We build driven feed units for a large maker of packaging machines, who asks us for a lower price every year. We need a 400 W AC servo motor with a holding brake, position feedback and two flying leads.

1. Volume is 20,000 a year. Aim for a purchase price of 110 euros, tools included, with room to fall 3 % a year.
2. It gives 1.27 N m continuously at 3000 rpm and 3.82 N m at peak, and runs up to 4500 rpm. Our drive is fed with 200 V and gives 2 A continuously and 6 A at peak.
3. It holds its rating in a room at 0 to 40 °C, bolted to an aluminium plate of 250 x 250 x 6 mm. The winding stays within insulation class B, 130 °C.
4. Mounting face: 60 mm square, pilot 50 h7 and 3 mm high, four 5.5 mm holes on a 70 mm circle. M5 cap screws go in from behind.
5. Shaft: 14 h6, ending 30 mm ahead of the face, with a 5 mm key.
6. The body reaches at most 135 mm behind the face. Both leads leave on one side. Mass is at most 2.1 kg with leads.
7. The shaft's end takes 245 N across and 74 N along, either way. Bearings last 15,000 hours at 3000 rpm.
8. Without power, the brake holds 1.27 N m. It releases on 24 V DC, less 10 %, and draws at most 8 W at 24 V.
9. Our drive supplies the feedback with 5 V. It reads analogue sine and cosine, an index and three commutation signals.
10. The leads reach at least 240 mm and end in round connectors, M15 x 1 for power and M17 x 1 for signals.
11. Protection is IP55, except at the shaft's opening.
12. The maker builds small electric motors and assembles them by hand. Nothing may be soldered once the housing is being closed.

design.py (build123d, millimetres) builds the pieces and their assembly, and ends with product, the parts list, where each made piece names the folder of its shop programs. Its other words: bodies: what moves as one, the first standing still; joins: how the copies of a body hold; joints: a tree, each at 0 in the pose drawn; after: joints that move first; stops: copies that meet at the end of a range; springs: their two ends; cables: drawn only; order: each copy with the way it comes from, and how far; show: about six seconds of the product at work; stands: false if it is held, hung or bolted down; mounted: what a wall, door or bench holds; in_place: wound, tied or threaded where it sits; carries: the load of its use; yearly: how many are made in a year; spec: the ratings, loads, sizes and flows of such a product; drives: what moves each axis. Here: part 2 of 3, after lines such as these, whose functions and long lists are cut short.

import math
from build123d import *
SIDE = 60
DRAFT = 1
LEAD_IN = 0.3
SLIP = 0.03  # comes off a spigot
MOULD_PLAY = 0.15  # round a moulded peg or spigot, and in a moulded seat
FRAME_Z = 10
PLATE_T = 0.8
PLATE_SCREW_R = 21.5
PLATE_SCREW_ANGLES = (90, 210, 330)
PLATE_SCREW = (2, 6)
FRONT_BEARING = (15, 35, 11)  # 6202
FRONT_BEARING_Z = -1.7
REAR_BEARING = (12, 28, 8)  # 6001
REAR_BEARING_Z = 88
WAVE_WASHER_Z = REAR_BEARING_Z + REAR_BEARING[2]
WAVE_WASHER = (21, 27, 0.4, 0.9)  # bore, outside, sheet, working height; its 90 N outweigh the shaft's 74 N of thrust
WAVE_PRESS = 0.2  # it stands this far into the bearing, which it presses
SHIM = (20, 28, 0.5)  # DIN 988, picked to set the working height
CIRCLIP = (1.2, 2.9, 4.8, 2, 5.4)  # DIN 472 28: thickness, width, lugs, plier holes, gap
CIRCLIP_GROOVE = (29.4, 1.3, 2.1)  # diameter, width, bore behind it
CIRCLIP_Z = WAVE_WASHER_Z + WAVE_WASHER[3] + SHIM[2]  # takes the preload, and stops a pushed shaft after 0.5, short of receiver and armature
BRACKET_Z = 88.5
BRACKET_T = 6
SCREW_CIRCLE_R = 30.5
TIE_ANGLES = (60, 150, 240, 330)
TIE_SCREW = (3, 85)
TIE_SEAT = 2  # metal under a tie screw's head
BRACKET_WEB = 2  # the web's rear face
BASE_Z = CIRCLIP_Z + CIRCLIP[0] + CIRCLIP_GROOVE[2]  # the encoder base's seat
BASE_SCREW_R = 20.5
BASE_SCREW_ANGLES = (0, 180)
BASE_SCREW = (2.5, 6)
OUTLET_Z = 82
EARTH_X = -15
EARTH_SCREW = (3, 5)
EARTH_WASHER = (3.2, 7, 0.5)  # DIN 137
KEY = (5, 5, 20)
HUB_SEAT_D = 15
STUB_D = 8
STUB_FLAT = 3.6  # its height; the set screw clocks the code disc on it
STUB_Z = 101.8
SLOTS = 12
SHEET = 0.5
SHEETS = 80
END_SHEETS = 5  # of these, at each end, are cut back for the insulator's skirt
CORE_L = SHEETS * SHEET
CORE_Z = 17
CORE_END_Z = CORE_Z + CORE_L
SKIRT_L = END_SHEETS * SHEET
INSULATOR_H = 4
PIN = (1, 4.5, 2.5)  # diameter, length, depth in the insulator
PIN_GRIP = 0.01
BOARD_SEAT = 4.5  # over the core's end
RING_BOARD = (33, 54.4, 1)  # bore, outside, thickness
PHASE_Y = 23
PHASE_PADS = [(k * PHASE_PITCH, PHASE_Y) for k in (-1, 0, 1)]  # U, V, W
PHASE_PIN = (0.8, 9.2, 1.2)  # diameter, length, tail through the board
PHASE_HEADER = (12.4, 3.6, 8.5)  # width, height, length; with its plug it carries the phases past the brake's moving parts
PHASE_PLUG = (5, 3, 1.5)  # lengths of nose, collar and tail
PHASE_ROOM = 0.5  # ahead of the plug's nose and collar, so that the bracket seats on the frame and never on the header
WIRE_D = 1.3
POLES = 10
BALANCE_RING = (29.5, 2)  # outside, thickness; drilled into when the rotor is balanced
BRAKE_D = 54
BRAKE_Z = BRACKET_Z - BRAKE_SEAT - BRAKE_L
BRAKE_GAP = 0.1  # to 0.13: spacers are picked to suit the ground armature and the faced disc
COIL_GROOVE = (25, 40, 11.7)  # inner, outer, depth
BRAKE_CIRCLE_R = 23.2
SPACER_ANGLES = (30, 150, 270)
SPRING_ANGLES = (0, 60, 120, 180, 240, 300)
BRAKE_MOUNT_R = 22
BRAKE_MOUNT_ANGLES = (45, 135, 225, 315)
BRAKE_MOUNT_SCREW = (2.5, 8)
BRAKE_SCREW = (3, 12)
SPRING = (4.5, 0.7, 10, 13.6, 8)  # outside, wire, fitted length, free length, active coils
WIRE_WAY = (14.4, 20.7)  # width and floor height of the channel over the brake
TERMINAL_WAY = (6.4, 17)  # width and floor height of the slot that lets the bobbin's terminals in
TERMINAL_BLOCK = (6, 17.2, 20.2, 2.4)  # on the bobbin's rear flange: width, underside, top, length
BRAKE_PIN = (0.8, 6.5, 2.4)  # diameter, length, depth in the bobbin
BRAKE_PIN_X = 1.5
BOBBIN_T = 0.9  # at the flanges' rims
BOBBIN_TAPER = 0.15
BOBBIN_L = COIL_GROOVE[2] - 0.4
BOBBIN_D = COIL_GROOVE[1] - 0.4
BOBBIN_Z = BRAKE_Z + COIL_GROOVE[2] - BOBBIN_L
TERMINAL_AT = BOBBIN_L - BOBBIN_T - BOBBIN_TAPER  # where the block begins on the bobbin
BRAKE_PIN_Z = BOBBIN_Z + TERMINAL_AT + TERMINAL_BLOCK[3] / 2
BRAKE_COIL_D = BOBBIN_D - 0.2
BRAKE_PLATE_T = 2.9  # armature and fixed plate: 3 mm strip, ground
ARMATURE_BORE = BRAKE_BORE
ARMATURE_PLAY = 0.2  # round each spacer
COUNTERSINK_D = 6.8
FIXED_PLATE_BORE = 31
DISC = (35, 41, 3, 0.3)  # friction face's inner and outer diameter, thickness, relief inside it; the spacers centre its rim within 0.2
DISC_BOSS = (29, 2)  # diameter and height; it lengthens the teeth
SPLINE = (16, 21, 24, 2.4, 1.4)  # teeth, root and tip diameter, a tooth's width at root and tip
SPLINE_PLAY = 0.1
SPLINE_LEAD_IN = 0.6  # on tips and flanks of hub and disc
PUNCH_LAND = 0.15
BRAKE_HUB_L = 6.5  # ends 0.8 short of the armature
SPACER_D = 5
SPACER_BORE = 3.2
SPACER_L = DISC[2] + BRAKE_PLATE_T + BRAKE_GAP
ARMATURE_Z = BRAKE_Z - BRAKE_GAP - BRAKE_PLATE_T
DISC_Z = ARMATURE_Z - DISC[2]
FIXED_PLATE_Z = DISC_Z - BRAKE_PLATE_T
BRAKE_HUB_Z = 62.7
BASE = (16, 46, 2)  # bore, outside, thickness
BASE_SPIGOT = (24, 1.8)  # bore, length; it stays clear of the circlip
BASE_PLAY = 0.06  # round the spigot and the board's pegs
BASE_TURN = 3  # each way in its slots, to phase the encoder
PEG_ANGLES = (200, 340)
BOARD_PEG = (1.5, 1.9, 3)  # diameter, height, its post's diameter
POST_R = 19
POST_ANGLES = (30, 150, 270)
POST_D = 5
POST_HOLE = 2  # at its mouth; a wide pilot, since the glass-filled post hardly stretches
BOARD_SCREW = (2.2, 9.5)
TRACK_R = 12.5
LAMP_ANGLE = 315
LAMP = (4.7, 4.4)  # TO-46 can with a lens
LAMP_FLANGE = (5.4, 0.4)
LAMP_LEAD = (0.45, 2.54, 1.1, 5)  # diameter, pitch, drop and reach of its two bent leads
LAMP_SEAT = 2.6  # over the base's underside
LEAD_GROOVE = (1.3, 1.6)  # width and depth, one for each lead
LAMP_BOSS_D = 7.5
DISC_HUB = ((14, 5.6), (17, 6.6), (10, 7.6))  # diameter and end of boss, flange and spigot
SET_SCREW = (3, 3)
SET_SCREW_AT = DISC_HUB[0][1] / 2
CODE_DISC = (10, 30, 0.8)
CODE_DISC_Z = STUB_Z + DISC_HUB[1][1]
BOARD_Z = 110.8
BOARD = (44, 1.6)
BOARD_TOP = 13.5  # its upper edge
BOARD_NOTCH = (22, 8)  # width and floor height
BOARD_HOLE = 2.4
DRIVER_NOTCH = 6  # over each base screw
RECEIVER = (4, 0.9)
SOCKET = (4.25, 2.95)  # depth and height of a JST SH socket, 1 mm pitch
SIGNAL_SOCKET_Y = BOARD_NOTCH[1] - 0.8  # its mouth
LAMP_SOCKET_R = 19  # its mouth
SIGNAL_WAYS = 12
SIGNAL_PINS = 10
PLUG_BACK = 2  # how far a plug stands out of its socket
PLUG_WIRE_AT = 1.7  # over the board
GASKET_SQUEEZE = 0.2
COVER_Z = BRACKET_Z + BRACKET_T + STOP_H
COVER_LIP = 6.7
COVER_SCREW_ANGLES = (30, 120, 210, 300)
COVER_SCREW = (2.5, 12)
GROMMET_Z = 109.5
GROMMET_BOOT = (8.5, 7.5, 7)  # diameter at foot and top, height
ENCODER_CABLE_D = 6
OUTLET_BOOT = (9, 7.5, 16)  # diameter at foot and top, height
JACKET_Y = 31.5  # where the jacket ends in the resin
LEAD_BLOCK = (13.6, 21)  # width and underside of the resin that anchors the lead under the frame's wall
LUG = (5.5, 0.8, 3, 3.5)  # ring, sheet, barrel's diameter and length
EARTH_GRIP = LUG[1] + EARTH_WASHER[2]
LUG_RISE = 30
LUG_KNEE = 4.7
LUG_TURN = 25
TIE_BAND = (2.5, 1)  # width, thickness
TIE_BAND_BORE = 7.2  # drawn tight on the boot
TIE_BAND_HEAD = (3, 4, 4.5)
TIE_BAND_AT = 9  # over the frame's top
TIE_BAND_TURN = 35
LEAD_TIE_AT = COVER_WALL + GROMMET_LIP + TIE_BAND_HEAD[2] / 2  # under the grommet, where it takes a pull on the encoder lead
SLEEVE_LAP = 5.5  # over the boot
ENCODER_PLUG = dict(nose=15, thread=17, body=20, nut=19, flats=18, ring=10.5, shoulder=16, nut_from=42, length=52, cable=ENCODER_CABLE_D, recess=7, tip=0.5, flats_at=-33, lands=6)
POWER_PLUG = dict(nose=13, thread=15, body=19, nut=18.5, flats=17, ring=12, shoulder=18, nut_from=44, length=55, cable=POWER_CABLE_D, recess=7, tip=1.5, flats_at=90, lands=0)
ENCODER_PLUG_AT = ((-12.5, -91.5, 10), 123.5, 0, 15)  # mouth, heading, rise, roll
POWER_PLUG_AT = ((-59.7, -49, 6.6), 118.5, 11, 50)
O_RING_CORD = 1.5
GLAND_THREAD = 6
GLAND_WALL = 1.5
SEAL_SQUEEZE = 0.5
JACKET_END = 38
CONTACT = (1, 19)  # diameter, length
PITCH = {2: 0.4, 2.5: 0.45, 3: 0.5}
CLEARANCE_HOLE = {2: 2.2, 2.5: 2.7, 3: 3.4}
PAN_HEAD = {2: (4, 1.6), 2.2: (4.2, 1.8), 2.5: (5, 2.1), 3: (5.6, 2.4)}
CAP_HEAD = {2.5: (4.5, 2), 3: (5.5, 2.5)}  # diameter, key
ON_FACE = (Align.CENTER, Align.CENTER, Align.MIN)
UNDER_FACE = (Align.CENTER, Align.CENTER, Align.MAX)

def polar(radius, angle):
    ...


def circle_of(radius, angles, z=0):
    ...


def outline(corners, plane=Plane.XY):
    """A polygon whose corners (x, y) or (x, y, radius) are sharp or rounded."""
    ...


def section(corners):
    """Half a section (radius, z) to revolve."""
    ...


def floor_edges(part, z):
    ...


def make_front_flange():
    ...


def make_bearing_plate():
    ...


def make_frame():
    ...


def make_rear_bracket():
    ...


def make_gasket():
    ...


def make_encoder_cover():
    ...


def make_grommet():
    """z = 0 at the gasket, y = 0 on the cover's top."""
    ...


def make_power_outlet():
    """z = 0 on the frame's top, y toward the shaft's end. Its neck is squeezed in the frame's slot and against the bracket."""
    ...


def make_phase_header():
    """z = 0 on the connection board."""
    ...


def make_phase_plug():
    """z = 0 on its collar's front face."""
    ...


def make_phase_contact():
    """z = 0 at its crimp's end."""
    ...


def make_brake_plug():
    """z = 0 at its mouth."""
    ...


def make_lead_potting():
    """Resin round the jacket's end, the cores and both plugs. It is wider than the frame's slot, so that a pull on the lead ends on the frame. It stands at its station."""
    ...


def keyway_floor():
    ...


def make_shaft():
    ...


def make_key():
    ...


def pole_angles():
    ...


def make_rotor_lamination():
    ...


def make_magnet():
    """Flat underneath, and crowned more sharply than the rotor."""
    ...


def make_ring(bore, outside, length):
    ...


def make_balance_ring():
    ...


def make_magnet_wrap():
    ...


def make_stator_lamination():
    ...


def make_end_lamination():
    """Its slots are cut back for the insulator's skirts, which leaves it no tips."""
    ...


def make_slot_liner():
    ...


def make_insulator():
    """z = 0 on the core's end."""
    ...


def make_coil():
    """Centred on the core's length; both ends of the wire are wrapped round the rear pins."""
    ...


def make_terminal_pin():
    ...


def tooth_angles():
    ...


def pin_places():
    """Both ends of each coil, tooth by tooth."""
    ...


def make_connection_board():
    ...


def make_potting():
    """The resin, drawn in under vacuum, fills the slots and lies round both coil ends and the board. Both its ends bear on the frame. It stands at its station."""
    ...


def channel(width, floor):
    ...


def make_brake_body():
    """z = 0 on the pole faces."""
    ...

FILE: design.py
def bobbin_profile():
    """The flanges taper toward their rims, which is the mould's draft."""
    bore, rim, taper = COIL_GROOVE[0] / 2 + 0.05, BOBBIN_D / 2, BOBBIN_TAPER
    barrel = bore + BOBBIN_T
    return [
        (bore + 0.1, 0), (rim, taper), (rim, taper + BOBBIN_T), (barrel, BOBBIN_T + 2 * taper, 0.3), (barrel, BOBBIN_L - BOBBIN_T - 2 * taper, 0.3),
        (rim, TERMINAL_AT), (rim, BOBBIN_L - taper), (bore, BOBBIN_L),
    ]


def brake_pin_seats():
    """On the terminal block's top, facing up, in the bobbin's coordinates."""
    return [Plane((side * BRAKE_PIN_X, TERMINAL_BLOCK[2], BRAKE_PIN_Z - BOBBIN_Z), (1, 0, 0), (0, 1, 0)) for side in (1, -1)]


def make_brake_bobbin():
    wide, low, top, long = TERMINAL_BLOCK
    with BuildPart() as bobbin:
        revolve(section(bobbin_profile()), Axis.Z)
        with Locations((0, low, TERMINAL_AT)):
            Box(wide, top - low, long, align=(Align.CENTER, Align.MIN, Align.MIN))
        with Locations(*brake_pin_seats()):
            Hole((BRAKE_PIN[0] - PIN_GRIP) / 2, BRAKE_PIN[2])
    return bobbin.part


def make_brake_coil():
    """Both ends of the wire are wrapped round the bobbin's pins and soldered; the inner one comes up the flange under a tape."""
    front, rear = bobbin_profile()[3:5]
    wire, reach = 0.25, BRAKE_PIN_Z - BOBBIN_Z - rear[1]
    with BuildPart() as coil:
        revolve(section([front, (BRAKE_COIL_D / 2, front[1]), (BRAKE_COIL_D / 2, rear[1]), rear]), Axis.Z)
        with Locations(*brake_pin_seats()):
            with Locations((0, reach, wire)):
                Box(wire, wire, 1.5, align=(Align.CENTER, Align.MIN, Align.MAX))
            Box(wire, reach, wire, align=(Align.CENTER, Align.MIN, Align.MIN))
            Cylinder(BRAKE_PIN[0] / 2 + wire, 2 * wire, align=ON_FACE)
            Cylinder(BRAKE_PIN[0] / 2, 2 * wire, align=ON_FACE, mode=Mode.SUBTRACT)
    return coil.part


def make_contact_pin(d, length):
    with BuildPart() as pin:
        Cylinder(d / 2, length, align=ON_FACE)
        chamfer(pin.edges().group_by(Axis.Z)[-1], 0.25)
    return pin.part


def make_brake_potting():
    """Seals the groove over the bobbin, 0.2 below the pole faces, and the slot over the winding."""
    inner, outer, depth = COIL_GROOVE
    top = depth - BOBBIN_L
    with BuildPart() as potting:
        revolve(section([(inner / 2, 0.2), (outer / 2, 0.2), (outer / 2, top + 3), (BOBBIN_D / 2, top + 3), (BOBBIN_D / 2, top + BOBBIN_TAPER), (bobbin_profile()[0][0], top), (inner / 2, top)]), Axis.Z)
        with BuildSketch(Plane.XY.offset(0.2)):
            Rectangle(TERMINAL_WAY[0], WIRE_WAY[1], align=(Align.CENTER, Align.MIN))
            Circle(BOBBIN_D / 2, mode=Mode.SUBTRACT)
            Rectangle(SIDE, TERMINAL_WAY[1], align=(Align.CENTER, Align.MIN), mode=Mode.SUBTRACT)
        extrude(amount=TERMINAL_AT - 0.3)
    return potting.part


def make_brake_spring():
    return make_ring(SPRING[0] - 2 * SPRING[1], SPRING[0], SPRING[2])


def brake_plate(bore):
    """The blank that armature and fixed plate share, with the notch for the phase header."""
    with BuildSketch() as plate:
        Circle(BRAKE_D / 2)
        add(channel(*WIRE_WAY), mode=Mode.SUBTRACT)
        fillet(plate.vertices(), 1.5)
        Circle(bore / 2, mode=Mode.SUBTRACT)
    return plate.sketch


def make_armature():
    """Its three notches slide on the spacers, which take the braking torque."""
    with BuildPart() as armature:
        with BuildSketch() as sketch:
            add(brake_plate(ARMATURE_BORE))
            with PolarLocations(BRAKE_CIRCLE_R + SPACER_D, len(SPACER_ANGLES), SPACER_ANGLES[0]):
                SlotCenterToCenter(2 * SPACER_D, SPACER_D + ARMATURE_PLAY, mode=Mode.SUBTRACT)
            fillet([v for v in sketch.vertices() if any(SPACER_D / 2 + 1 < math.dist(tuple(v), place) < SPACER_D + 1 for place in circle_of(BRAKE_CIRCLE_R, SPACER_ANGLES))], 1.5)
        extrude(amount=BRAKE_PLATE_T)
    return armature.part


def make_fixed_plate():
    with BuildPart() as plate:
        extrude(brake_plate(FIXED_PLATE_BORE), amount=BRAKE_PLATE_T)
        with Locations(*[Location(place, (180, 0, 0)) for place in circle_of(BRAKE_CIRCLE_R, SPACER_ANGLES)]):
            CounterSinkHole(CLEARANCE_HOLE[BRAKE_SCREW[0]] / 2, COUNTERSINK_D / 2, counter_sink_angle=90)
    return plate.part


def make_brake_spacer():
    with BuildPart() as spacer:
        Cylinder(SPACER_D / 2, SPACER_L, align=ON_FACE)
        chamfer(spacer.edges().filter_by(GeomType.CIRCLE), 0.2)
        Hole(SPACER_BORE / 2)
    return spacer.part


def spline_outline(play=0, z=0):
    teeth, root, tip, root_w, tip_w = SPLINE
    flanks = [(root, -root_w - play), (tip, -tip_w - play), (tip, tip_w + play), (root, root_w + play)]
    return outline([(*polar(d / 2 + play, k * 360 / teeth + math.degrees(w / d)), 0.3) for k in range(teeth) for d, w in flanks], Plane.XY.offset(z))


def hub_teeth():
    """The hub as it is pressed: its rear end is roofed, so that the teeth find their gaps."""
    straight = BRAKE_HUB_L - SPLINE_LEAD_IN
    with BuildPart() as teeth:
        extrude(spline_outline(), amount=straight)
        loft([spline_outline(-PUNCH_LAND, straight), spline_outline(-PUNCH_LAND - SPLINE_LEAD_IN, BRAKE_HUB_L)], ruled=True)
    return teeth.part


def make_brake_hub():
    with BuildPart() as hub:
        add(hub_teeth())
        with Locations((0, 0, BRAKE_HUB_L)):
            Hole(HUB_SEAT_D / 2)
        chamfer(hub.edges().filter_by(GeomType.CIRCLE).filter_by(lambda edge: abs(edge.radius - HUB_SEAT_D / 2) < 0.01), LEAD_IN)
    return hub.part


def disc_profile():
    (inner, outer, thick, relief), (boss, high) = DISC, DISC_BOSS
    return [(0, -high), (boss / 2 - 0.2, -high), (boss / 2, relief), (inner / 2 - relief, relief), (inner / 2, 0), (outer / 2, 0), (outer / 2, thick), (inner / 2, thick), (inner / 2 - relief, thick - relief), (0, thick - relief)]


def make_friction_disc():
    with BuildPart() as disc:
        revolve(section(disc_profile()), Axis.Z)
        extrude(spline_outline(SPLINE_PLAY), amount=DISC[2], both=True, mode=Mode.SUBTRACT)
        loft([spline_outline(SPLINE_PLAY + SPLINE_LEAD_IN, -DISC_BOSS[1]), spline_outline(SPLINE_PLAY, SPLINE_LEAD_IN - DISC_BOSS[1])], ruled=True, mode=Mode.SUBTRACT)
    return disc.part


# Encoder


def make_encoder_base():
    """z = 0 on the bracket's hub. It turns a little on its spigot, in the bearing's bore; two pegs locate the board."""
    (bore, outside, thick), (spigot_bore, spigot), (peg, peg_h, peg_post) = BASE, BASE_SPIGOT, BOARD_PEG
    seat, top = (REAR_BEARING[1] - BASE_PLAY) / 2, BOARD_Z - BASE_Z
    with BuildPart() as base:
        revolve(section([(bore / 2, 0), (spigot_bore / 2, 0), (spigot_bore / 2, -spigot), (seat - LEAD_IN, -spigot), (seat, LEAD_IN - spigot), (seat, 0), (outside / 2, 0), (outside / 2, thick), (bore / 2, thick)]), Axis.Z)
        with Locations(*circle_of(POST_R, POST_ANGLES, thick)):
            Cone(POST_D / 2, POST_D / 2 - 0.15, top - thick, align=ON_FACE)
        with Locations(*circle_of(POST_R, PEG_ANGLES, thick)):
            Cone(peg_post / 2, peg_post / 2 - 0.15, top - thick, align=ON_FACE)
        fillet([edge for edge in floor_edges(base, thick) if edge.radius < POST_D], 0.6)
        with Locations(*circle_of(POST_R, PEG_ANGLES, top)):
            Cylinder(peg / 2, peg_h, align=ON_FACE)
        chamfer(base.edges().group_by(Axis.Z)[-1], LEAD_IN)
        with Locations(*circle_of(POST_R, POST_ANGLES, top)):
            Cone(POST_HOLE / 2 - 0.09, POST_HOLE / 2, top - 1.2, align=UNDER_FACE, mode=Mode.SUBTRACT)
        with Locations(Location((*polar(TRACK_R, LAMP_ANGLE), LAMP_SEAT), LAMP_ANGLE)):  # the lamp's seat and collar, with a groove for each lead
            Cylinder(LAMP_BOSS_D / 2, LAMP_SEAT - thick, align=UNDER_FACE)
            Cylinder(LAMP_BOSS_D / 2, 2.4, align=ON_FACE)
            Cylinder((LAMP_FLANGE[0] + MOULD_PLAY) / 2, 2.4, align=ON_FACE, mode=Mode.SUBTRACT)
            with Locations(*[(-LEAD_GROOVE[0] / 2, side * LAMP_LEAD[1] / 2, -LEAD_GROOVE[1]) for side in (1, -1)]):
                Box(outside / 2, LEAD_GROOVE[0], top, align=(Align.MIN, Align.CENTER, Align.MIN), mode=Mode.SUBTRACT)
        with BuildSketch():
            for angle in BASE_SCREW_ANGLES:
                SlotArc(Edge.make_circle(BASE_SCREW_R, start_angle=angle - BASE_TURN, end_angle=angle + BASE_TURN), CLEARANCE_HOLE[BASE_SCREW[0]])
        extrude(amount=thick, mode=Mode.SUBTRACT)
    return base.part


def disc_hub_profile():
    (boss, boss_end), (flange, flange_end), (spigot, end) = DISC_HUB
    return [(boss / 2 - LEAD_IN, 0), (boss / 2, LEAD_IN), (boss / 2, boss_end), (flange / 2, boss_end), (flange / 2, flange_end), (spigot / 2 - SLIP, flange_end), (spigot / 2 - SLIP, end - LEAD_IN), (spigot / 2 - SLIP - LEAD_IN, end)]


def make_disc_hub():
    with BuildPart() as hub:
        revolve(section([(STUB_D / 2, LEAD_IN), (STUB_D / 2 + LEAD_IN, 0), *disc_hub_profile(), (STUB_D / 2, DISC_HUB[2][1])]), Axis.Z)
        with Locations(Plane((0, 0, SET_SCREW_AT), (1, 0, 0), (0, 1, 0))):
            Cylinder(SET_SCREW[0] / 2, DISC_HUB[0][0], align=ON_FACE, mode=Mode.SUBTRACT)
    return hub.part


def make_code_disc():
    return make_ring(*CODE_DISC)


def make_lamp():
    """Its two leads are bent toward +x."""
    (can, high), (flange, sheet), (d, pitch, drop, reach) = LAMP, LAMP_FLANGE, LAMP_LEAD
    with BuildPart() as lamp:
        revolve(section([(0, 0), (flange / 2, 0), (flange / 2, sheet), (can / 2, sheet), (can / 2, high - 0.6), (can / 2 - 0.4, high - 0.6), (1, high, 2), (0, high)]), Axis.Z)
        for y in (pitch / 2, -pitch / 2):
            with BuildLine() as lead:
                FilletPolyline((0, y, 0), (0, y, -drop), (reach, y, -drop), radius=d)
            with BuildSketch():
                with Locations((0, y)):
                    Circle(d / 2)
            sweep(path=lead.line)
    return lamp.part


def make_encoder_board():
    with BuildPart() as board:
        with BuildSketch() as sketch:
            Circle(BOARD[0] / 2)
            with Locations((0, BOARD_TOP)):
                Rectangle(SIDE, SIDE, align=(Align.CENTER, Align.MIN), mode=Mode.SUBTRACT)
            with Locations((0, BOARD_NOTCH[1])):
                Rectangle(BOARD_NOTCH[0], SIDE, align=(Align.CENTER, Align.MIN), mode=Mode.SUBTRACT)
            with PolarLocations(BASE_SCREW_R + DRIVER_NOTCH, len(BASE_SCREW_ANGLES), BASE_SCREW_ANGLES[0]):
                SlotCenterToCenter(2 * DRIVER_NOTCH, DRIVER_NOTCH, mode=Mode.SUBTRACT)
            fillet(sketch.vertices().filter_by(lambda v: v.Y > DRIVER_NOTCH), 1)
        extrude(amount=BOARD[1])
        with Locations(*circle_of(POST_R, PEG_ANGLES)):
            Hole((BOARD_PEG[0] + BASE_PLAY) / 2)
        with Locations(*circle_of(POST_R, POST_ANGLES)):
            Hole(BOARD_HOLE / 2)
    return board.part


def make_receiver():
    with BuildPart() as chip:
        Box(RECEIVER[0], RECEIVER[0], RECEIVER[1], align=UNDER_FACE)
    return chip.part


def plug_outline(ways, play=0):
    """A JST SH plug across its mouth; the rib underneath is its key."""
    half, high = (ways + 1) / 2 + play, 2.5 + play
    return outline([(half, 1 - play), (half, high), (-half, high), (-half, 1 - play), (-0.5 - play, 1 - play), (-0.5 - play, 0.5 - play), (0.5 + play, 0.5 - play), (0.5 + play, 1 - play)], Plane.XZ)


def make_socket(ways):
    """Its mouth lies at y = 0 and faces +y."""
    with BuildPart() as socket:
        Box(ways + 2, *SOCKET, align=(Align.CENTER, Align.MAX, Align.MIN))
        extrude(plug_outline(ways), amount=3, dir=(0, -1, 0), mode=Mode.SUBTRACT)
    return socket.part


def make_plug(ways):
    with BuildPart() as plug:
        extrude(plug_outline(ways), amount=3, dir=(0, -1, 0))
        with Locations((0, 0, 0.3)):
            Box(ways + 2, PLUG_BACK, SOCKET[1] - 0.3, align=(Align.CENTER, Align.MIN, Align.MIN))
    return plug.part


# Standard parts


def make_inner_ring(bore, outside, width):
    return make_ring(bore, bore + 0.32 * (outside - bore), width)


def make_outer_ring(bore, outside, width):
    """With the balls and both seals."""
    land = 0.16 * (outside - bore)
    inner, seal, rim = bore / 2 + land + 0.05, outside / 2 - land, outside / 2
    with BuildPart() as ring:
        revolve(section([(inner, 0.3), (seal, 0.3), (seal, 0), (rim, 0), (rim, width), (seal, width), (seal, width - 0.3), (inner, width - 0.3)]), Axis.Z)
    return ring.part


def make_wave_washer():
    bore, outside, sheet, high = WAVE_WASHER
    wave = (high + WAVE_PRESS - sheet) / 2
    rims = [Edge.make_spline([(*polar(d / 2, a), wave + wave * math.cos(math.radians(3 * a))) for a in range(0, 360, 10)], periodic=True) for d in (bore, outside)]
    with BuildPart() as washer:
        extrude(Face.make_surface_from_curves(*rims), amount=sheet, dir=(0, 0, 1))
    return washer.part


def make_circlip():
    """DIN 472, sprung into its groove."""
    (thick, wide, lug, hole, gap), outer = CIRCLIP, CIRCLIP_GROOVE[0] / 2
    reach, across = outer - lug + hole, gap / 2 + hole
    turn = math.asin(across / reach)
    with BuildPart() as ring:
        with BuildSketch() as flat:
            Circle(outer + wide)
            with Locations((0, -0.2 * wide)):
                Circle(outer - 0.8 * wide, mode=Mode.SUBTRACT)
            with Locations(Rot(0, 0, math.degrees(turn))):
                with Locations((-gap / 4, -outer)):
                    Rectangle(2 * hole + gap / 2, 2 * lug)
            mirror(about=Plane.YZ)
            Circle(outer, mode=Mode.INTERSECT)
            Rectangle(gap, 2 * outer, align=(Align.CENTER, Align.MAX), mode=Mode.SUBTRACT)
            fillet(flat.vertices(), 0.2 * wide)
            with Locations(*[(side * across, -reach * math.cos(turn)) for side in (-1, 1)]):
                Circle(hole / 2, mode=Mode.SUBTRACT)
        extrude(amount=thick)
    return ring.part


def make_pan_screw(d, length):
    """ISO 7045, or ISO 7049 with its point, with a cross recess."""
    head, high = PAN_HEAD[d]
    point = (0.2, 0.8 * d) if d not in PITCH else (0.38 * d, 0.12 * d)
    with BuildPart() as screw:
        revolve(section([(0, -length), (point[0], -length), (d / 2, point[1] - length), (d / 2, 0), (head / 2, 0), (head / 2, 0.55 * high, 0.3 * high), (0.29 * head, high, 0.3 * high), (0, high)]), Axis.Z)
        for plane in (Plane.XZ, Plane.YZ):
            extrude(outline([(0.27 * head, high), (-0.27 * head, high), (-0.06 * head, 0.35 * high), (0.06 * head, 0.35 * high)], plane), amount=0.06 * head, both=True, mode=Mode.SUBTRACT)
    return screw.part


def make_cap_screw(d, length):
    """ISO 4762."""
    head, key = CAP_HEAD[d]
    with BuildPart() as screw:
        revolve(section([(0, -length), (0.38 * d, -length), (d / 2, 0.12 * d - length), (d / 2, 0), (head / 2, 0), (head / 2, 0.9 * d), (0.45 * head, d), (0, d)]), Axis.Z)
        with BuildSketch(Plane.XY.offset(d)):
            RegularPolygon(key / 2, 6, major_radius=False)
        extrude(amount=-0.55 * d, mode=Mode.SUBTRACT)
    return screw.part


def make_countersunk_screw(d, length):
    """ISO 10642."""
    head = 1.12 * d
    with BuildPart() as screw:
        revolve(section([(0, -length), (0.4 * d, -length), (d / 2, 0.1 * d - length), (d / 2, d / 2 - head), (head, 0), (0, 0)]), Axis.Z)
        with BuildSketch():
            RegularPolygon(d / 3, 6, major_radius=False)
        extrude(amount=-0.44 * d, mode=Mode.SUBTRACT)
    return screw.part


def make_set_screw():
    """ISO 4026."""
    d, length = SET_SCREW
    with BuildPart() as screw:
        revolve(section([(0, -length), (0.38 * d, -length), (d / 2, 0.12 * d - length), (d / 2, 0), (0, 0)]), Axis.Z)
        with BuildSketch():
            RegularPolygon(d / 4, 6, major_radius=False)
        extrude(amount=-0.4 * d, mode=Mode.SUBTRACT)
    return screw.part


def lug_barrel():
    """Where the lug's barrel begins; its z runs along the wire."""
    return Plane(Location((LUG_KNEE, 0, 0), (0, -LUG_RISE, 0)) * Location((0.6, 0, LUG[2] / 2), (0, 90, 0)))


def make_earth_lug():
    ring, sheet, barrel, length = LUG
    knee = LUG_KNEE
    reach, lift = polar(2, LUG_RISE), polar(sheet, LUG_RISE + 90)
    with BuildPart() as lug:
        Cylinder(ring / 2, sheet, align=ON_FACE)
        tongue = [(0, 0), (knee, 0), (knee + reach[0], reach[1]), (knee + reach[0] + lift[0], reach[1] + lift[1]), (knee - 0.25, sheet), (0, sheet)]
        extrude(outline(tongue, Plane.XZ), amount=barrel / 2 - 0.3, both=True)
        with Locations(lug_barrel()):
            Cylinder(barrel / 2, length, align=ON_FACE)
            Cylinder(WIRE_D / 2 + 0.1, length, align=ON_FACE, mode=Mode.SUBTRACT)
        Hole(1.6, sheet)
    return lug.part


def make_cable_tie(bore):
    width, thick = TIE_BAND
    with BuildPart() as tie:
        Cylinder(bore / 2 + thick, width)
        with Locations((bore / 2 + 0.3, 0, 0)):
            Box(*TIE_BAND_HEAD, align=(Align.MIN, Align.CENTER, Align.CENTER))
        fillet(tie.faces().sort_by(Axis.X)[-1].edges(), 1)
        Hole(bore / 2)
    return tie.part


# Connectors: z runs from the mouth toward the cable


def make_connector_shell(size):
    nose, thread, body, ring, shoulder, end = size["nose"] / 2, size["thread"] / 2, size["body"] / 2, size["ring"], size["shoulder"], size["nut_from"]
    crests = [point for z in range(4, int(ring)) for point in ((thread, z), (thread - 0.4, z + 0.5))]  # the mating thread, 1 mm pitch
    with BuildPart() as shell:
        revolve(section([
            (nose - 0.7, 0), (nose, 0), (nose, 3), *crests, (thread, ring), (thread - 0.6, ring), (thread - 0.6, ring + O_RING_CORD), (thread + 0.5, ring + O_RING_CORD),
            (thread + 0.5, shoulder - 1.5), (body, shoulder), (body, end - 3), (body - 0.4, end - 2.6), (body, end - 2.2), (body, end - 1.4), (body - 0.4, end - 1), (body - 0.4, end),
            (body - 2, end), (body - 2, end + GLAND_THREAD), (nose - 0.7, end + GLAND_THREAD),
        ]), Axis.Z)
        with Locations((0, 0, shoulder - 2)):
            with PolarLocations(size["flats"] / 2 + 2, 2, size["flats_at"]):  # spanner flats
                Box(4, 2 * body, end - shoulder - 4, align=ON_FACE, mode=Mode.SUBTRACT)
        with Locations(*circle_of(body + 0.3, [size["flats_at"] + side + a for side in (90, 270) for a in range(-45, 46, 15)], shoulder - 1)):  # grip flutes
            Cylinder(0.55, end - shoulder - 5, align=ON_FACE, mode=Mode.SUBTRACT)
        if size["lands"]:
            with PolarLocations(thread - 0.45, size["lands"]):
                Box(1, thread, ring, align=(Align.MIN, Align.CENTER, Align.MIN), mode=Mode.SUBTRACT)
    return shell.part


def make_gland_nut(size):
    nut, thread, start, end = size["nut"] / 2, size["body"] / 2 - 2, size["nut_from"], size["length"]
    with BuildPart() as gland:
        revolve(section([(thread, start), (nut - 0.4, start), (nut, start + 0.4), (nut, start + 1.6), (nut - 0.3, start + 2), (nut, start + 2.4), (nut, end, 1.5), (size["cable"] / 2 + 0.3, end), (size["cable"] / 2 + 0.3, end - GLAND_WALL), (thread, end - GLAND_WALL)]), Axis.Z)
    return gland.part


def make_cable_seal(size):
    """Squeezed onto the jacket by the gland nut."""
    start, end = size["nut_from"] + GLAND_THREAD - SEAL_SQUEEZE / 2, size["length"] - GLAND_WALL + SEAL_SQUEEZE / 2
    with BuildPart() as seal:
        with Locations((0, 0, start)):
            add(make_ring(size["cable"], size["body"] - 4, end - start))
    return seal.part


def make_connector_ring(size):
    with BuildPart() as ring:
        with Locations((0, 0, size["ring"] + O_RING_CORD / 2)):
            Torus(size["thread"] / 2 - 0.6 + O_RING_CORD / 2, O_RING_CORD / 2)
    return ring.part


def encoder_contacts():
    """The insert's twelve places; the last two stay empty."""
    outer, inner = [polar(4.4, 40 * k) for k in range(9)], [polar(1.8, 20 + 120 * k) for k in range(3)]
    return [*outer[:-1], *inner, outer[-1]]


def power_contacts():
    return [polar(3.6, 220 + 72 * k) for k in range(5)] + [(0, 0)]


def make_insert(size, contacts, shrouded=False):
    """The power insert shrouds its live pins and leaves the earth pin bare; the encoder insert lines its shell."""
    face, radius = size["recess"], size["nose"] / 2 - 0.7
    with BuildPart() as insert:
        with Locations((0, 0, face)):
            Cylinder(radius, size["tip"] + CONTACT[1] - face, align=ON_FACE)
        with BuildSketch(Plane.XY.offset(face)):
            if shrouded:
                with Locations(*contacts[1:]):
                    Circle(2.15)
                with Locations(*contacts[1:]):
                    Circle(1.45, mode=Mode.SUBTRACT)
            else:
                Circle(radius)
                Circle(radius - 0.4, mode=Mode.SUBTRACT)
                with Locations((0, radius)):  # the key
                    Rectangle(1.2, 1.8)
                Circle(radius, mode=Mode.INTERSECT)
        extrude(amount=0.3 - face)
        with Locations(*contacts):
            Hole(CONTACT[0] / 2)
    return insert.part


def make_contact():
    with BuildPart() as contact:
        Cylinder(CONTACT[0] / 2, CONTACT[1], align=ON_FACE)
        fillet(contact.edges().group_by(Axis.Z)[0], 0.4)
    return contact.part


# Places

MOTOR = Plane((0, 0, SIDE / 2), (-1, 0, 0), (0, 1, 0)).location
FLIPPED = Rot(180, 0, 0)
UPRIGHT = Rot(-90, 0, 0)
CORE_MIDDLE_Z = CORE_Z + CORE_L / 2
RING_BOARD_Z = CORE_END_Z + BOARD_SEAT
BOARD_BACK_Z = BOARD_Z + BOARD[1]
PHASE_PLUG_Z = RING_BOARD_Z + RING_BOARD[2] + PHASE_HEADER[2] + PHASE_ROOM


def at(z, angle=0, radius=0):
    return MOTOR * Rot(0, 0, angle) * Pos(radius, 0, z)


def point(x, y, z):
    return [round(v, 3) for v in (MOTOR * Pos(x, y, z)).position]


def connector_place(mouth, heading, rise, roll):
    level, up = polar(1, rise)
    along = Vector(*polar(level, heading), up)
    return Plane(mouth, Vector(0, 0, 1).cross(along), along).location * Rot(0, 0, roll)


ENCODER_END = connector_place(*ENCODER_PLUG_AT)
POWER_END = connector_place(*POWER_PLUG_AT)
OUTLET_PLACE = MOTOR * Pos(0, SIDE / 2, OUTLET_Z) * UPRIGHT
GROMMET_PLACE = MOTOR * Pos(0, SIDE / 2, COVER_Z) * Rot(DRAFT, 0, 0)
LUG_PLACE = MOTOR * Pos(EARTH_X, SIDE / 2, OUTLET_Z) * UPRIGHT * Rot(0, 0, LUG_TURN)
SIGNAL_SOCKET_PLACE = MOTOR * Pos(0, SIGNAL_SOCKET_Y, BOARD_BACK_Z)
LAMP_SOCKET_PLACE = at(BOARD_BACK_Z, LAMP_ANGLE, LAMP_SOCKET_R) * Rot(0, 0, -90)

if __name__ == "__main__":
    stator_lamination, rotor_lamination, insulator, liner, coil = make_stator_lamination(), make_rotor_lamination(), make_insulator(), make_slot_liner(), make_coil()
    pin, magnet, spring, spacer, contact = make_terminal_pin(), make_magnet(), make_brake_spring(), make_brake_spacer(), make_contact()

    plate_screw, cover_screw, base_screw, board_screw = (make_pan_screw(*size) for size in (PLATE_SCREW, COVER_SCREW, BASE_SCREW, BOARD_SCREW))
    tie_screw, mount_screw, brake_screw = make_cap_screw(*TIE_SCREW), make_cap_screw(*BRAKE_MOUNT_SCREW), make_countersunk_screw(*BRAKE_SCREW)
    balance_ring, end_lamination = make_balance_ring(), make_end_lamination()
    brake_pin, phase_pin, phase_contact = make_contact_pin(*BRAKE_PIN[:2]), make_contact_pin(*PHASE_PIN[:2]), make_phase_contact()
    assembly = Compound(children=[
        at(FRAME_Z) * make_frame(),  # Frame-1
        at(0) * make_front_flange(),  # Front flange-1
        at(0) * make_bearing_plate(),  # Bearing plate-1
        *[at(-PLATE_T, a, PLATE_SCREW_R) * FLIPPED * plate_screw for a in PLATE_SCREW_ANGLES],  # Plate screw
        at(BRACKET_Z) * make_rear_bracket(),  # Rear bracket-1
        *[at(BRACKET_Z + TIE_SEAT, a, SCREW_CIRCLE_R) * tie_screw for a in TIE_ANGLES],  # Tie screw
        *[at(CORE_Z + k * SHEET, a) * stator_lamination for a in tooth_angles() for k in range(END_SHEETS, SHEETS - END_SHEETS)],  # Stator lamination
        *[at(z + k * SHEET, a) * end_lamination for a in tooth_angles() for z in (CORE_Z, CORE_END_Z - SKIRT_L) for k in range(END_SHEETS)],  # End lamination
        *[at(z, a) * turn * insulator for a in tooth_angles() for z, turn in ((CORE_Z, FLIPPED), (CORE_END_Z, Rot()))],  # Insulator
        *[at(CORE_MIDDLE_Z, a) * turn * liner for a in tooth_angles() for turn in (Rot(), FLIPPED)],  # Slot liner
        *[at(CORE_MIDDLE_Z, a) * coil for a in tooth_angles()],  # Stator coil
        *[at(CORE_END_Z + INSULATOR_H - PIN[2]) * Pos(x, y) * pin for x, y in pin_places()],  # Terminal pin
        at(RING_BOARD_Z) * make_connection_board(),  # Connection board-1
        at(RING_BOARD_Z + RING_BOARD[2]) * Pos(0, PHASE_Y) * make_phase_header(),  # Phase header-1
        *[at(RING_BOARD_Z + RING_BOARD[2] - PHASE_PIN[2]) * Pos(x, y) * phase_pin for x, y in PHASE_PADS],  # Phase header pin
        at(0) * make_potting(),  # Stator potting-1
        at(0) * make_shaft(),  # Shaft-1
        at(0) * keyway_floor().location * Pos(KEY[2] / 2, 0, 0) * make_key(),  # Key-1
        *[at(CORE_Z + k * SHEET) * rotor_lamination for k in range(SHEETS)],  # Rotor lamination
        *[at(CORE_Z, a) * magnet for a in pole_angles()],  # Rotor magnet
        *[at(z) * balance_ring for z in (CORE_Z - BALANCE_RING[1], CORE_END_Z)],  # Balance ring
        at(CORE_Z) * make_magnet_wrap(),  # Magnet wrap-1
        at(FRONT_BEARING_Z) * make_inner_ring(*FRONT_BEARING),  # Front bearing inner ring-1
        at(FRONT_BEARING_Z) * make_outer_ring(*FRONT_BEARING),  # Front bearing outer ring-1
        at(REAR_BEARING_Z) * make_inner_ring(*REAR_BEARING),  # Rear bearing inner ring-1
        at(REAR_BEARING_Z) * make_outer_ring(*REAR_BEARING),  # Rear bearing outer ring-1
        at(WAVE_WASHER_Z - WAVE_PRESS) * make_wave_washer(),  # Wave washer-1
        at(WAVE_WASHER_Z + WAVE_WASHER[3]) * make_ring(*SHIM),  # Shim-1
        at(CIRCLIP_Z) * make_circlip(),  # Bore circlip-1
        at(BRAKE_Z) * make_brake_body(),  # Brake magnet body-1
        at(BOBBIN_Z) * make_brake_bobbin(),  # Brake bobbin-1
        at(BOBBIN_Z) * make_brake_coil(),  # Brake coil-1
        *[at(BOBBIN_Z) * seat.offset(-BRAKE_PIN[2]).location * brake_pin for seat in brake_pin_seats()],  # Brake pin
        at(BRAKE_Z) * make_brake_potting(),  # Brake potting-1
        *[at(BRAKE_Z - BRAKE_GAP, a, BRAKE_CIRCLE_R) * spring for a in SPRING_ANGLES],  # Brake spring
        at(ARMATURE_Z) * make_armature(),  # Brake armature-1
        at(DISC_Z) * make_friction_disc(),  # Friction disc-1
        at(BRAKE_HUB_Z) * make_brake_hub(),  # Brake hub-1
        at(FIXED_PLATE_Z) * make_fixed_plate(),  # Brake fixed plate-1
        *[at(DISC_Z, a, BRAKE_CIRCLE_R) * spacer for a in SPACER_ANGLES],  # Brake spacer
        *[at(FIXED_PLATE_Z + COUNTERSINK_D / 2 - 1.12 * BRAKE_SCREW[0], a, BRAKE_CIRCLE_R) * FLIPPED * brake_screw for a in SPACER_ANGLES],  # Brake screw
        *[at(BRACKET_Z + BRACKET_WEB, a, BRAKE_MOUNT_R) * mount_screw for a in BRAKE_MOUNT_ANGLES],  # Brake mounting screw
        at(BASE_Z) * make_encoder_base(),  # Encoder base-1
        *[at(BASE_Z + BASE[2], a, BASE_SCREW_R) * base_screw for a in BASE_SCREW_ANGLES],  # Base screw
        at(BASE_Z + LAMP_SEAT, LAMP_ANGLE, TRACK_R) * make_lamp(),  # Encoder lamp-1
        at(STUB_Z) * make_disc_hub(),  # Disc hub-1
        at(STUB_Z + SET_SCREW_AT) * UPRIGHT * Pos(0, 0, STUB_FLAT + SET_SCREW[1]) * make_set_screw(),  # Set screw-1
        at(CODE_DISC_Z) * make_code_disc(),  # Code disc-1
        at(BOARD_Z) * make_encoder_board(),  # Encoder board-1
        at(BOARD_Z, LAMP_ANGLE, TRACK_R) * make_receiver(),  # Photo receiver-1
        *[at(BOARD_BACK_Z, a, POST_R) * board_screw for a in POST_ANGLES],  # Board screw
        SIGNAL_SOCKET_PLACE * make_socket(SIGNAL_WAYS),  # Signal socket-1
        SIGNAL_SOCKET_PLACE * make_plug(SIGNAL_WAYS),  # Signal plug-1
        LAMP_SOCKET_PLACE * make_socket(2),  # Lamp socket-1
        LAMP_SOCKET_PLACE * make_plug(2),  # Lamp plug-1
        at(BRACKET_Z + BRACKET_T - GASKET_SQUEEZE / 2) * make_gasket(),  # Cover gasket-1
        at(COVER_Z) * make_encoder_cover(),  # Encoder cover-1
        *[at(COVER_Z + COVER_LIP, a, SCREW_CIRCLE_R) * cover_screw for a in COVER_SCREW_ANGLES],  # Cover screw
        GROMMET_PLACE * make_grommet(),  # Encoder grommet-1
        OUTLET_PLACE * make_power_outlet(),  # Power outlet-1
        at(0) * make_lead_potting(),  # Lead potting-1
        at(PHASE_PLUG_Z) * Pos(0, PHASE_Y) * make_phase_plug(),  # Phase plug-1
        *[at(PHASE_PLUG_Z + sum(PHASE_PLUG[1:])) * Pos(x, y) * phase_contact for x, y in PHASE_PADS],  # Phase plug contact
        at(BRAKE_PIN_Z) * Pos(0, LEAD_BLOCK[1]) * UPRIGHT * make_brake_plug(),  # Brake plug-1
        OUTLET_PLACE * Location((0, 0, TIE_BAND_AT), TIE_BAND_TURN) * make_cable_tie(TIE_BAND_BORE),  # Cable tie-1
        GROMMET_PLACE * Pos(0, -LEAD_TIE_AT, GROMMET_Z - COVER_Z) * UPRIGHT * make_cable_tie(ENCODER_CABLE_D),  # Lead tie-1
        LUG_PLACE * make_earth_lug(),  # Earth lug-1
        LUG_PLACE * Pos(0, 0, LUG[1]) * make_ring(*EARTH_WASHER),  # Earth washer-1
        LUG_PLACE * Pos(0, 0, EARTH_GRIP) * make_pan_screw(*EARTH_SCREW),  # Earth screw-1
        ENCODER_END * make_connector_shell(ENCODER_PLUG),  # Encoder connector shell-1
        ENCODER_END * make_gland_nut(ENCODER_PLUG),  # Encoder connector nut-1
        ENCODER_END * make_cable_seal(ENCODER_PLUG),  # Encoder connector seal-1
        ENCODER_END * make_connector_ring(ENCODER_PLUG),  # Encoder connector ring-1
        ENCODER_END * make_insert(ENCODER_PLUG, encoder_contacts()),  # Encoder connector insert-1
        *[ENCODER_END * Pos(x, y, ENCODER_PLUG["tip"]) * contact for x, y in encoder_contacts()[:SIGNAL_PINS]],  # Encoder connector pin
        POWER_END * make_connector_shell(POWER_PLUG),  # Power connector shell-1
        POWER_END * make_gland_nut(POWER_PLUG),  # Power connector nut-1
        POWER_END * make_cable_seal(POWER_PLUG),  # Power connector seal-1
        POWER_END * make_connector_ring(POWER_PLUG),  # Power connector ring-1
        POWER_END * make_insert(POWER_PLUG, power_contacts(), shrouded=True),  # Power connector insert-1
        *[POWER_END * Pos(x, y, POWER_PLUG["tip"]) * contact for x, y in power_contacts()],  # Power connector pin
    ])


def copies(name, count, first=1):
    return [f"{name}-{k}" for k in range(first, first + count)]


def made(name, material, finish, **more):
    return {name: {"folder": name.lower().replace(" ", "_"), "material": material, "finish": finish, **more}}


def bought(name, sold_as, material, finish, grams, **more):
    return {name: {"bought": sold_as, "material": material, "finish": finish, "grams": grams, **more}}


def screw(name, standard, size, finish="zinc steel"):
    return {name: {"bought": f"{standard} {'' if standard == 'TAPPING' else 'M'}{size[0]}x{size[1]}", "finish": finish}}


def connector(name, sold_as, insert_finish, shell_grams):
    return {
        **bought(f"{name} shell", sold_as, "brass C360", "nickel", shell_grams),
        **bought(f"{name} nut", sold_as, "brass C360", "nickel", 9),
        **bought(f"{name} seal", sold_as, "rubber NBR", "black rubber", 0.6),
        **bought(f"{name} ring", sold_as, "rubber NBR", "black rubber", 0.1),
        **bought(f"{name} insert", sold_as, "PBT-GF30 V0", insert_finish, 2.5),
        **bought(f"{name} pin", sold_as, "brass C360", "gold", 0.12),
    }


def connector_copies(name, pins):
    return [f"{name} {part}-1" for part in ("shell", "nut", "seal", "ring", "insert")] + copies(f"{name} pin", pins)


def stack(tooth):
    middle, ends = SHEETS - 2 * END_SHEETS, copies("End lamination", 2 * END_SHEETS, 2 * END_SHEETS * tooth + 1)
    return [*ends[:END_SHEETS], *copies("Stator lamination", middle, tooth * middle + 1), *ends[END_SHEETS:]]


def pair(name, tooth):
    return copies(name, 2, 2 * tooth + 1)


def way(place, x, y, z):
    return [round(v, 4) for v in (place * Pos(x, y, z)).position - place.position]


def on(place, spot, heading):
    """A cable's point and direction, given in the frame of a piece."""
    return ["housing", [round(v, 3) for v in (place * Pos(*spot)).position], way(place, *heading)]


def cable(d, finish, *through):
    return {"d": d, "finish": finish, "through": list(through)}


def put(names, source, travel):
    return {"put": [names] if isinstance(names, str) else names, "from": source, "travel": travel}


def laid(through, x, y):
    """A core's way inside a jacket, x and y off its middle."""
    planes = [Plane(spot, Vector(1, 0, 0) - Vector(heading).normalized() * Vector(heading).normalized().X, heading) for _, spot, heading in through]
    return [on(plane.location, (x, y, 0), (0, 0, 1)) for plane in planes]


def pin_tail(place, size, contact):
    return on(place, (*contact, size["tip"] + CONTACT[1]), (0, 0, -1))


def power_core(core, contact, finish):
    """From its plug, through the resin and up the lead."""
    d, start, heading, (x, z) = core
    return cable(d, finish, on(MOTOR, start, heading), *laid(JACKET_WAY, -x, z), pin_tail(POWER_END, POWER_PLUG, contact))


def signal_core(k, finish):
    """The socket's pin 1 lies at +x: 5 V, 0 V, A+, A-, B+, B-, Z, U, V, W, and the shield's drain wire, which ends on the connector's shell."""
    x = (SIGNAL_WAYS - 1) / 2 - k
    end = encoder_contacts()[k] if k < SIGNAL_PINS else polar(ENCODER_PLUG["nose"] / 2 - 1.05, 320)
    return cable(0.7, finish, on(SIGNAL_SOCKET_PLACE, (x, PLUG_BACK, PLUG_WIRE_AT), (0, 1, 0)), *laid(ENCODER_WAY, -0.38 * x, 0.45 if k % 2 else -0.45), pin_tail(ENCODER_END, ENCODER_PLUG, end))


def lamp_lead(side, finish):
    """From the lamp's lead, along its groove, round the board's edge, into the lamp plug."""
    low, turn, lead, pole = BASE_Z + LAMP_SEAT - LAMP_LEAD[2] - BOARD_BACK_Z, BASE[1] / 2 - LAMP_SOCKET_R, side * LAMP_LEAD[1] / 2, side * 0.5
    spots = [(lead, TRACK_R + LAMP_LEAD[3] - LAMP_SOCKET_R, low), (lead, turn - 2, low), (pole, turn + 1.5, low + 3.5), (pole, turn + 1.5, PLUG_WIRE_AT - 3.5), (pole, PLUG_BACK, PLUG_WIRE_AT)]
    headings = [(0, 1, 0), (0, 1, 0), (0, 0, 1), (0, 0, 1), (0, -1, 0)]
    return cable(0.7, finish, *[on(LAMP_SOCKET_PLACE, spot, heading) for spot, heading in zip(spots, headings)])


def into(place, size):
    """A jacket's way through a connector's nut and seal."""
    return [on(place, (0, 0, z), (0, 0, -1)) for z in (size["length"], JACKET_END)]


FRONT, REAR, ABOVE, BELOW = [0, -1, 0], [0, 1, 0], [0, 0, 1], [0, 0, -1]
AXIS = point(0, 0, 0)
BOOT_TOP = SIDE / 2 + OUTLET_BOOT[2]
ROTOR_STACK, MAGNETS, BALANCE_RINGS = copies("Rotor lamination", SHEETS), copies("Rotor magnet", POLES), copies("Balance ring", 2)
BRAKE_PINS, PHASE_PINS, PHASE_CONTACTS = copies("Brake pin", 2), copies("Phase header pin", len(PHASE_PADS)), copies("Phase plug contact", len(PHASE_PADS))
HEADER_SOLD_AS, PLUG_SOLD_AS = (f"{kind}, keyed, 3 ways, 4 mm pitch, 250 V 7 A, 150 C" for kind in ("shrouded board header", "crimp plug for shrouded header"))
CORE_COLOURS = ["red", "black", "blue", "light blue", "yellow", "light yellow", "purple", "grey", "green", "orange", "white"]
POWER_ARC = [
    ["housing", [-7, 85, 95], [-0.63, 0.16, 0.76]], ["housing", [-27, 93, 106], [-0.88, 0.42, 0.22]], ["housing", [-51, 96, 108], [-0.96, -0.2, -0.19]],
    ["housing", [-80, 68, 81], [-0.3, -0.74, -0.6]], ["housing", [-92, 28, 43], [-0.24, -0.61, -0.76]],
]
ENCODER_ARC = [["housing", [-27, 105, 74], [-0.87, -0.16, -0.46]], ["housing", [-54, 69, 46], [-0.4, -0.8, -0.44]], ["housing", [-60, 1, 15], [0.24, -0.93, -0.29]]]
BOOT_MOUTH = on(MOTOR, (0, BOOT_TOP, OUTLET_Z), (0, 1, 0))
SLEEVE_NECK = [on(MOTOR, (0, y, OUTLET_Z - WIRE_D / 2), (0, 1, 0)) for y in (BOOT_TOP - SLEEVE_LAP, BOOT_TOP)]
SLEEVE_WAY = [BOOT_MOUTH, POWER_ARC[0], ["housing", [-11.5, 86.5, 99], [-0.77, 0.27, 0.58]]]
POWER_WAY = [BOOT_MOUTH, *POWER_ARC, *into(POWER_END, POWER_PLUG)]
JACKET_WAY = [on(MOTOR, (0, JACKET_Y, OUTLET_Z), (0, 1, 0)), *POWER_WAY]
ENCODER_WAY = [*[on(GROMMET_PLACE, (0, y, GROMMET_Z - COVER_Z), (0, 1, 0)) for y in (-LEAD_TIE_AT - TIE_BAND[0], GROMMET_BOOT[2])], *ENCODER_ARC, *into(ENCODER_END, ENCODER_PLUG)]
EARTH_PIN, *LIVE_PINS = power_contacts()
LUG_WIRE = [on(LUG_PLACE * lug_barrel().location, (0, 0, LUG[3]), (0, 0, 1)), on(MOTOR, (-2.6, SIDE / 2 + 6, OUTLET_Z - 5), (0.85, 0.5, -0.2))]
GREEN_WIRE = [on(MOTOR, (0.2, SIDE / 2 + TIE_BAND_AT, OUTLET_Z - 5.3), (0.2, 1, 0.1)), on(MOTOR, (0.2, BOOT_TOP - 4, OUTLET_Z - 4.4), (0, 1, 0)), on(MOTOR, (0.2, BOOT_TOP + 1, OUTLET_Z - 4.1), (0, 1, 0.25))]

product = {
    "name": "400 W AC servo motor with holding brake",
    "yearly": 20000,
    "pieces": {
        **made("Frame", "aluminium 6063-T6", "matt aluminium"),
        **made("Front flange", "aluminium A380", "aluminium"),
        **made("Rear bracket", "aluminium A380", "aluminium"),
        **made("Bearing plate", "steel DC01", "#c9c6a6 zinc steel"),
        **made("Shaft", "steel C45", "steel"),
        **made("Stator lamination", "electrical steel M400-50A", "steel"),
        **made("End lamination", "electrical steel M400-50A", "steel"),
        **made("Rotor lamination", "electrical steel M400-50A", "steel"),
        **made("Balance ring", "brass C260", "brass"),
        **made("Insulator", "PBT-GF30 V0", "#e9e2cc plastic"),
        **made("Slot liner", "PET", "white plastic"),
        **made("Connection board", "FR4", "green"),
        **made("Brake magnet body", "mild steel S235", "zinc steel"),
        **made("Brake bobbin", "PBT-GF30 V0", "#e9e2cc plastic"),
        **made("Brake spring", "spring steel", "steel"),
        **made("Brake armature", "steel DC01", "blackened steel"),
        **made("Brake fixed plate", "steel DC01", "blackened steel"),
        **made("Brake spacer", "free-cutting steel 11SMnPb30", "steel"),
        **made("Friction disc", "bakelite", "#6b5236 plastic"),  # a phenolic friction compound with aramid fibre, friction value 0.4 or more at rest
        **made("Brake hub", "sintered steel", "steel"),
        **made("Encoder base", "PPS-GF40", "black plastic"),
        **made("Disc hub", "aluminium 6061-T6", "aluminium"),
        **made("Encoder board", "FR4", "green"),
        **made("Encoder cover", "PBT-GF30 V0", "#6485c4 plastic"),
        **made("Cover gasket", "rubber NBR", "black rubber"),
        **made("Encoder grommet", "rubber NBR", "black rubber"),
        **made("Power outlet", "rubber NBR", "black rubber"),
        # Wire, resin and tape are bought in bulk, and take their shapes in the maker's winder or mould
        **bought("Stator coil", "enamelled copper winding wire 0.335 mm, class F, 140 turns", "copper", "copper", 11.1),
        **bought("Brake coil", "enamelled copper winding wire 0.19 mm, class F, 1330 turns: 24 V 6.9 W", "copper", "copper", 35),
        **bought("Stator potting", "epoxy potting resin, class F", "epoxy resin", "clear", 20),
        **bought("Brake potting", "epoxy potting resin, class F", "epoxy resin", "black plastic", 0.6),
        **bought("Lead potting", "epoxy potting resin, class F", "epoxy resin", "black plastic", 1.5),
        **bought("Magnet wrap", "glass-fibre banding tape with epoxy, 0.2 mm", "glass fibre", "#d9d2a0 plastic", 1.3),
        **bought("Terminal pin", "barbed solder pin 1 x 4.5, tinned brass", "brass C260", "tin", 0.03),  # drawn without its barbs
        **bought("Brake pin", "barbed contact pin 0.8 x 6.5, tinned brass", "brass C260", "tin", 0.03),  # drawn without its barbs
        **bought("Phase header", HEADER_SOLD_AS, "PPS-GF40", "#efe8d2 plastic", 0.42),
        **bought("Phase header pin", HEADER_SOLD_AS, "brass C260", "tin", 0.04),
        **bought("Phase plug", PLUG_SOLD_AS, "PPS-GF40", "#efe8d2 plastic", 0.4),
        **bought("Phase plug contact", PLUG_SOLD_AS, "phosphor bronze", "tin", 0.08),
        **bought("Brake plug", "crimp plug for 0.8 mm pins, 2 ways, 3 mm pitch, 50 V 3 A, 150 C", "LCP, tinned bronze", "#efe8d2 plastic", 0.1),
        **bought("Rotor magnet", "neodymium bread-loaf magnet N48SH, 6.9 x 2.87 x 39.6, crown R11", "neodymium", "nickel", 5.5),
        **bought("Key", "square-ended parallel key DIN6885 B 5 x 5 x 20, steel C45", "steel C45", "bright steel", 3.92),
        **{f"{end} bearing {ring} ring": {"bought": f"BEARING {number}"} for end, number in (("Front", 6202), ("Rear", 6001)) for ring in ("inner", "outer")},
        **bought("Wave washer", "wave spring washer for bearing 6001, 27 x 21 x 0.4, free height 1.65, 90 N at 0.9", "spring steel", "bright steel", 0.71, flexible=True),
        **bought("Shim", "shim ring 20 x 28 x 0.5, steel, DIN 988", "steel", "bright steel", 1.18),
        **bought("Bore circlip", "bore circlip DIN 472 28 x 1.2, groove 29.4 x 1.3", "spring steel", "blackened spring steel", 1.777, flexible=True),
        **bought("Encoder lamp", "infrared LED 850 nm with collimating lens, TO-46, 1.5 V 20 mA", "steel, glass", "gold", 0.3),
        **bought("Code disc", "glass encoder disc 30 x 10 x 0.8, sine tracks with index and 10-pole commutation", "glass", "clear", 1.3),
        **bought("Photo receiver", "optical encoder receiver chip, 5 V, sine, cosine, index and U V W, QFN 4 x 4", "silicon, epoxy", "black plastic", 0.04),
        **bought("Signal socket", "JST SM12B-SRSS-TB socket, 12 ways, 1 A", "PA6 V0", "#efe8d2 plastic", 0.25),
        **bought("Signal plug", "JST SHR-12V-S-B plug, 12 ways, 1 A", "PBT-GF30 V0", "white plastic", 0.15),
        **bought("Lamp socket", "JST SM02B-SRSS-TB socket, 2 ways, 1 A", "PA6 V0", "#efe8d2 plastic", 0.07),
        **bought("Lamp plug", "JST SHR-02V-S-B plug, 2 ways, 1 A", "PBT-GF30 V0", "white plastic", 0.04),
        **bought("Earth lug", "bare crimp ring terminal M3, 0.3-1.25 mm2", "copper", "tin", 0.35),
        **bought("Cable tie", "cable tie 2.5 x 100, nylon, 80 N", "PA6", "black plastic", 0.12, flexible=True),
        **bought("Lead tie", "cable tie 2.5 x 100, nylon, 80 N", "PA6", "black plastic", 0.11, flexible=True),
        **connector("Encoder connector", "circular cable connector M17, 12 ways with 10 pins, 60 V 3.6 A, IP67", "black plastic", 47),
        **connector("Power connector", "circular cable connector M15, 5 pins and earth, 250 V 9 A, IP67", "white plastic", 50),
        # All screws but the earth screw and the board screws go in with thread-locker; the frame's two joint faces get a bead of sealant
        **bought("Tie screw", "long socket cap screw M3 x 85, class 12.9", "steel", "blackened steel", 5.2, threads=[{"male": True, "d": 3, "pitch": 0.5, "from": [0, 0, 18 - TIE_SCREW[1]], "to": [0, 0, -TIE_SCREW[1]]}]),
        **screw("Brake mounting screw", "ISO4762", BRAKE_MOUNT_SCREW, "blackened steel"),
        **screw("Plate screw", "ISO7045", PLATE_SCREW),
        **screw("Brake screw", "ISO10642", BRAKE_SCREW, "blackened steel"),
        **screw("Base screw", "ISO7045", BASE_SCREW),
        **screw("Cover screw", "ISO7045", COVER_SCREW),
        "Earth washer": {"bought": "DIN137 M3", "finish": "zinc steel"},
        **screw("Earth screw", "ISO7045", EARTH_SCREW),
        **screw("Board screw", "TAPPING", BOARD_SCREW),
        **screw("Set screw", "ISO4026", SET_SCREW, "blackened steel"),
    },
    "bodies": {
        "housing": ["Frame-1"],
        "rotor": ["Shaft-1", "Key-1", *ROTOR_STACK, *MAGNETS, *BALANCE_RINGS, "Magnet wrap-1", "Front bearing inner ring-1", "Rear bearing inner ring-1", "Brake hub-1", "Friction disc-1", "Disc hub-1", "Set screw-1", "Code disc-1"],  # the friction disc also floats along its hub
        "armature": ["Brake armature-1"],
    },
    "joins": [
        *[[a, b, "glue"] for sheets in (*map(stack, range(SLOTS)), ROTOR_STACK) for a, b in zip(sheets, sheets[1:])],  # the strip's bonding varnish: the sheets leave the die's heated choke as one stack
        *[[name, "Stator potting-1", "glue"] for tooth in range(SLOTS) for name in (stack(tooth)[0], *pair("Insulator", tooth), f"Stator coil-{tooth + 1}")],
        *[[name, f"Stator coil-{tooth + 1}", "tie"] for tooth in range(SLOTS) for name in pair("Slot liner", tooth)],
        *[[name, other, how] for tooth in range(SLOTS) for name in pair("Terminal pin", tooth) for other, how in ((pair("Insulator", tooth)[1], "press"), (f"Stator coil-{tooth + 1}", "solder"), ("Connection board-1", "solder"))],
        *[[name, "Connection board-1", "solder"] for name in PHASE_PINS],
        ["Stator potting-1", "Frame-1", "press"],  # the hot frame is shrunk over the whole stator, and grips its ring of twelve stacks
        *[[name, "Shaft-1", "press"] for name in (*ROTOR_STACK, *BALANCE_RINGS, "Front bearing inner ring-1", "Rear bearing inner ring-1", "Brake hub-1", "Key-1")],
        *[[name, other, "glue"] for name in MAGNETS for other in (BALANCE_RINGS[0], "Magnet wrap-1")],  # the main bond lies under each magnet, across all the laminations
        ["Bore circlip-1", "Rear bracket-1", "snap"],
        ["Brake coil-1", "Brake bobbin-1", "linked"],
        *[[name, other, how] for name in BRAKE_PINS for other, how in (("Brake bobbin-1", "press"), ("Brake coil-1", "solder"))],
        ["Brake potting-1", "Brake bobbin-1", "glue"],
        ["Brake potting-1", "Brake magnet body-1", "glue"],
        ["Code disc-1", "Disc hub-1", "glue"],  # its tracks are centred to 0.005 under a microscope, index toward the set screw, before the glue is cured
        ["Encoder lamp-1", "Encoder base-1", "glue"],
        *[[name, "Encoder board-1", "solder"] for name in ("Photo receiver-1", "Signal socket-1", "Lamp socket-1")],
        *[[f"{name} plug-1", f"{name} socket-1", "press"] for name in ("Signal", "Lamp")],  # a friction lock that comes apart by hand
        ["Phase plug-1", "Phase header-1", "press"],  # sprung contacts
        *[["Lead potting-1", name, "glue"] for name in ("Power outlet-1", "Phase plug-1", "Brake plug-1")],
        ["Cable tie-1", "Power outlet-1", "tie"],
    ],
    "joints": [
        {"name": "shaft", "type": "hinge", "on": "housing", "moves": "rotor", "at": AXIS, "axis": FRONT, "after": {"brake": BRAKE_GAP}},
        {"name": "brake", "type": "slide", "on": "housing", "moves": "armature", "at": point(0, 0, ARMATURE_Z), "axis": REAR, "range": [0, BRAKE_GAP]},  # its drive is the brake coil, which is on or off and no motor
    ],
    "stops": [
        {"joint": "brake", "at": 0, "between": ["Brake armature-1", "Friction disc-1"]},
        {"joint": "brake", "at": BRAKE_GAP, "between": ["Brake armature-1", "Brake magnet body-1"]},
    ],
    "springs": [
        {"copy": f"Brake spring-{k + 1}", "from": ["housing", point(*polar(BRAKE_CIRCLE_R, a), BRAKE_Z - BRAKE_GAP + SPRING[2])], "to": ["armature", point(*polar(BRAKE_CIRCLE_R, a), BRAKE_Z - BRAKE_GAP)]}
        for k, a in enumerate(SPRING_ANGLES)
    ],
    "drives": [{"joint": "shaft", "by": ["Stator coil-1", "Rotor magnet-1"], "rated": 1.27, "peak": 3.82, "speed": 4500 * 6, "brake": True}],
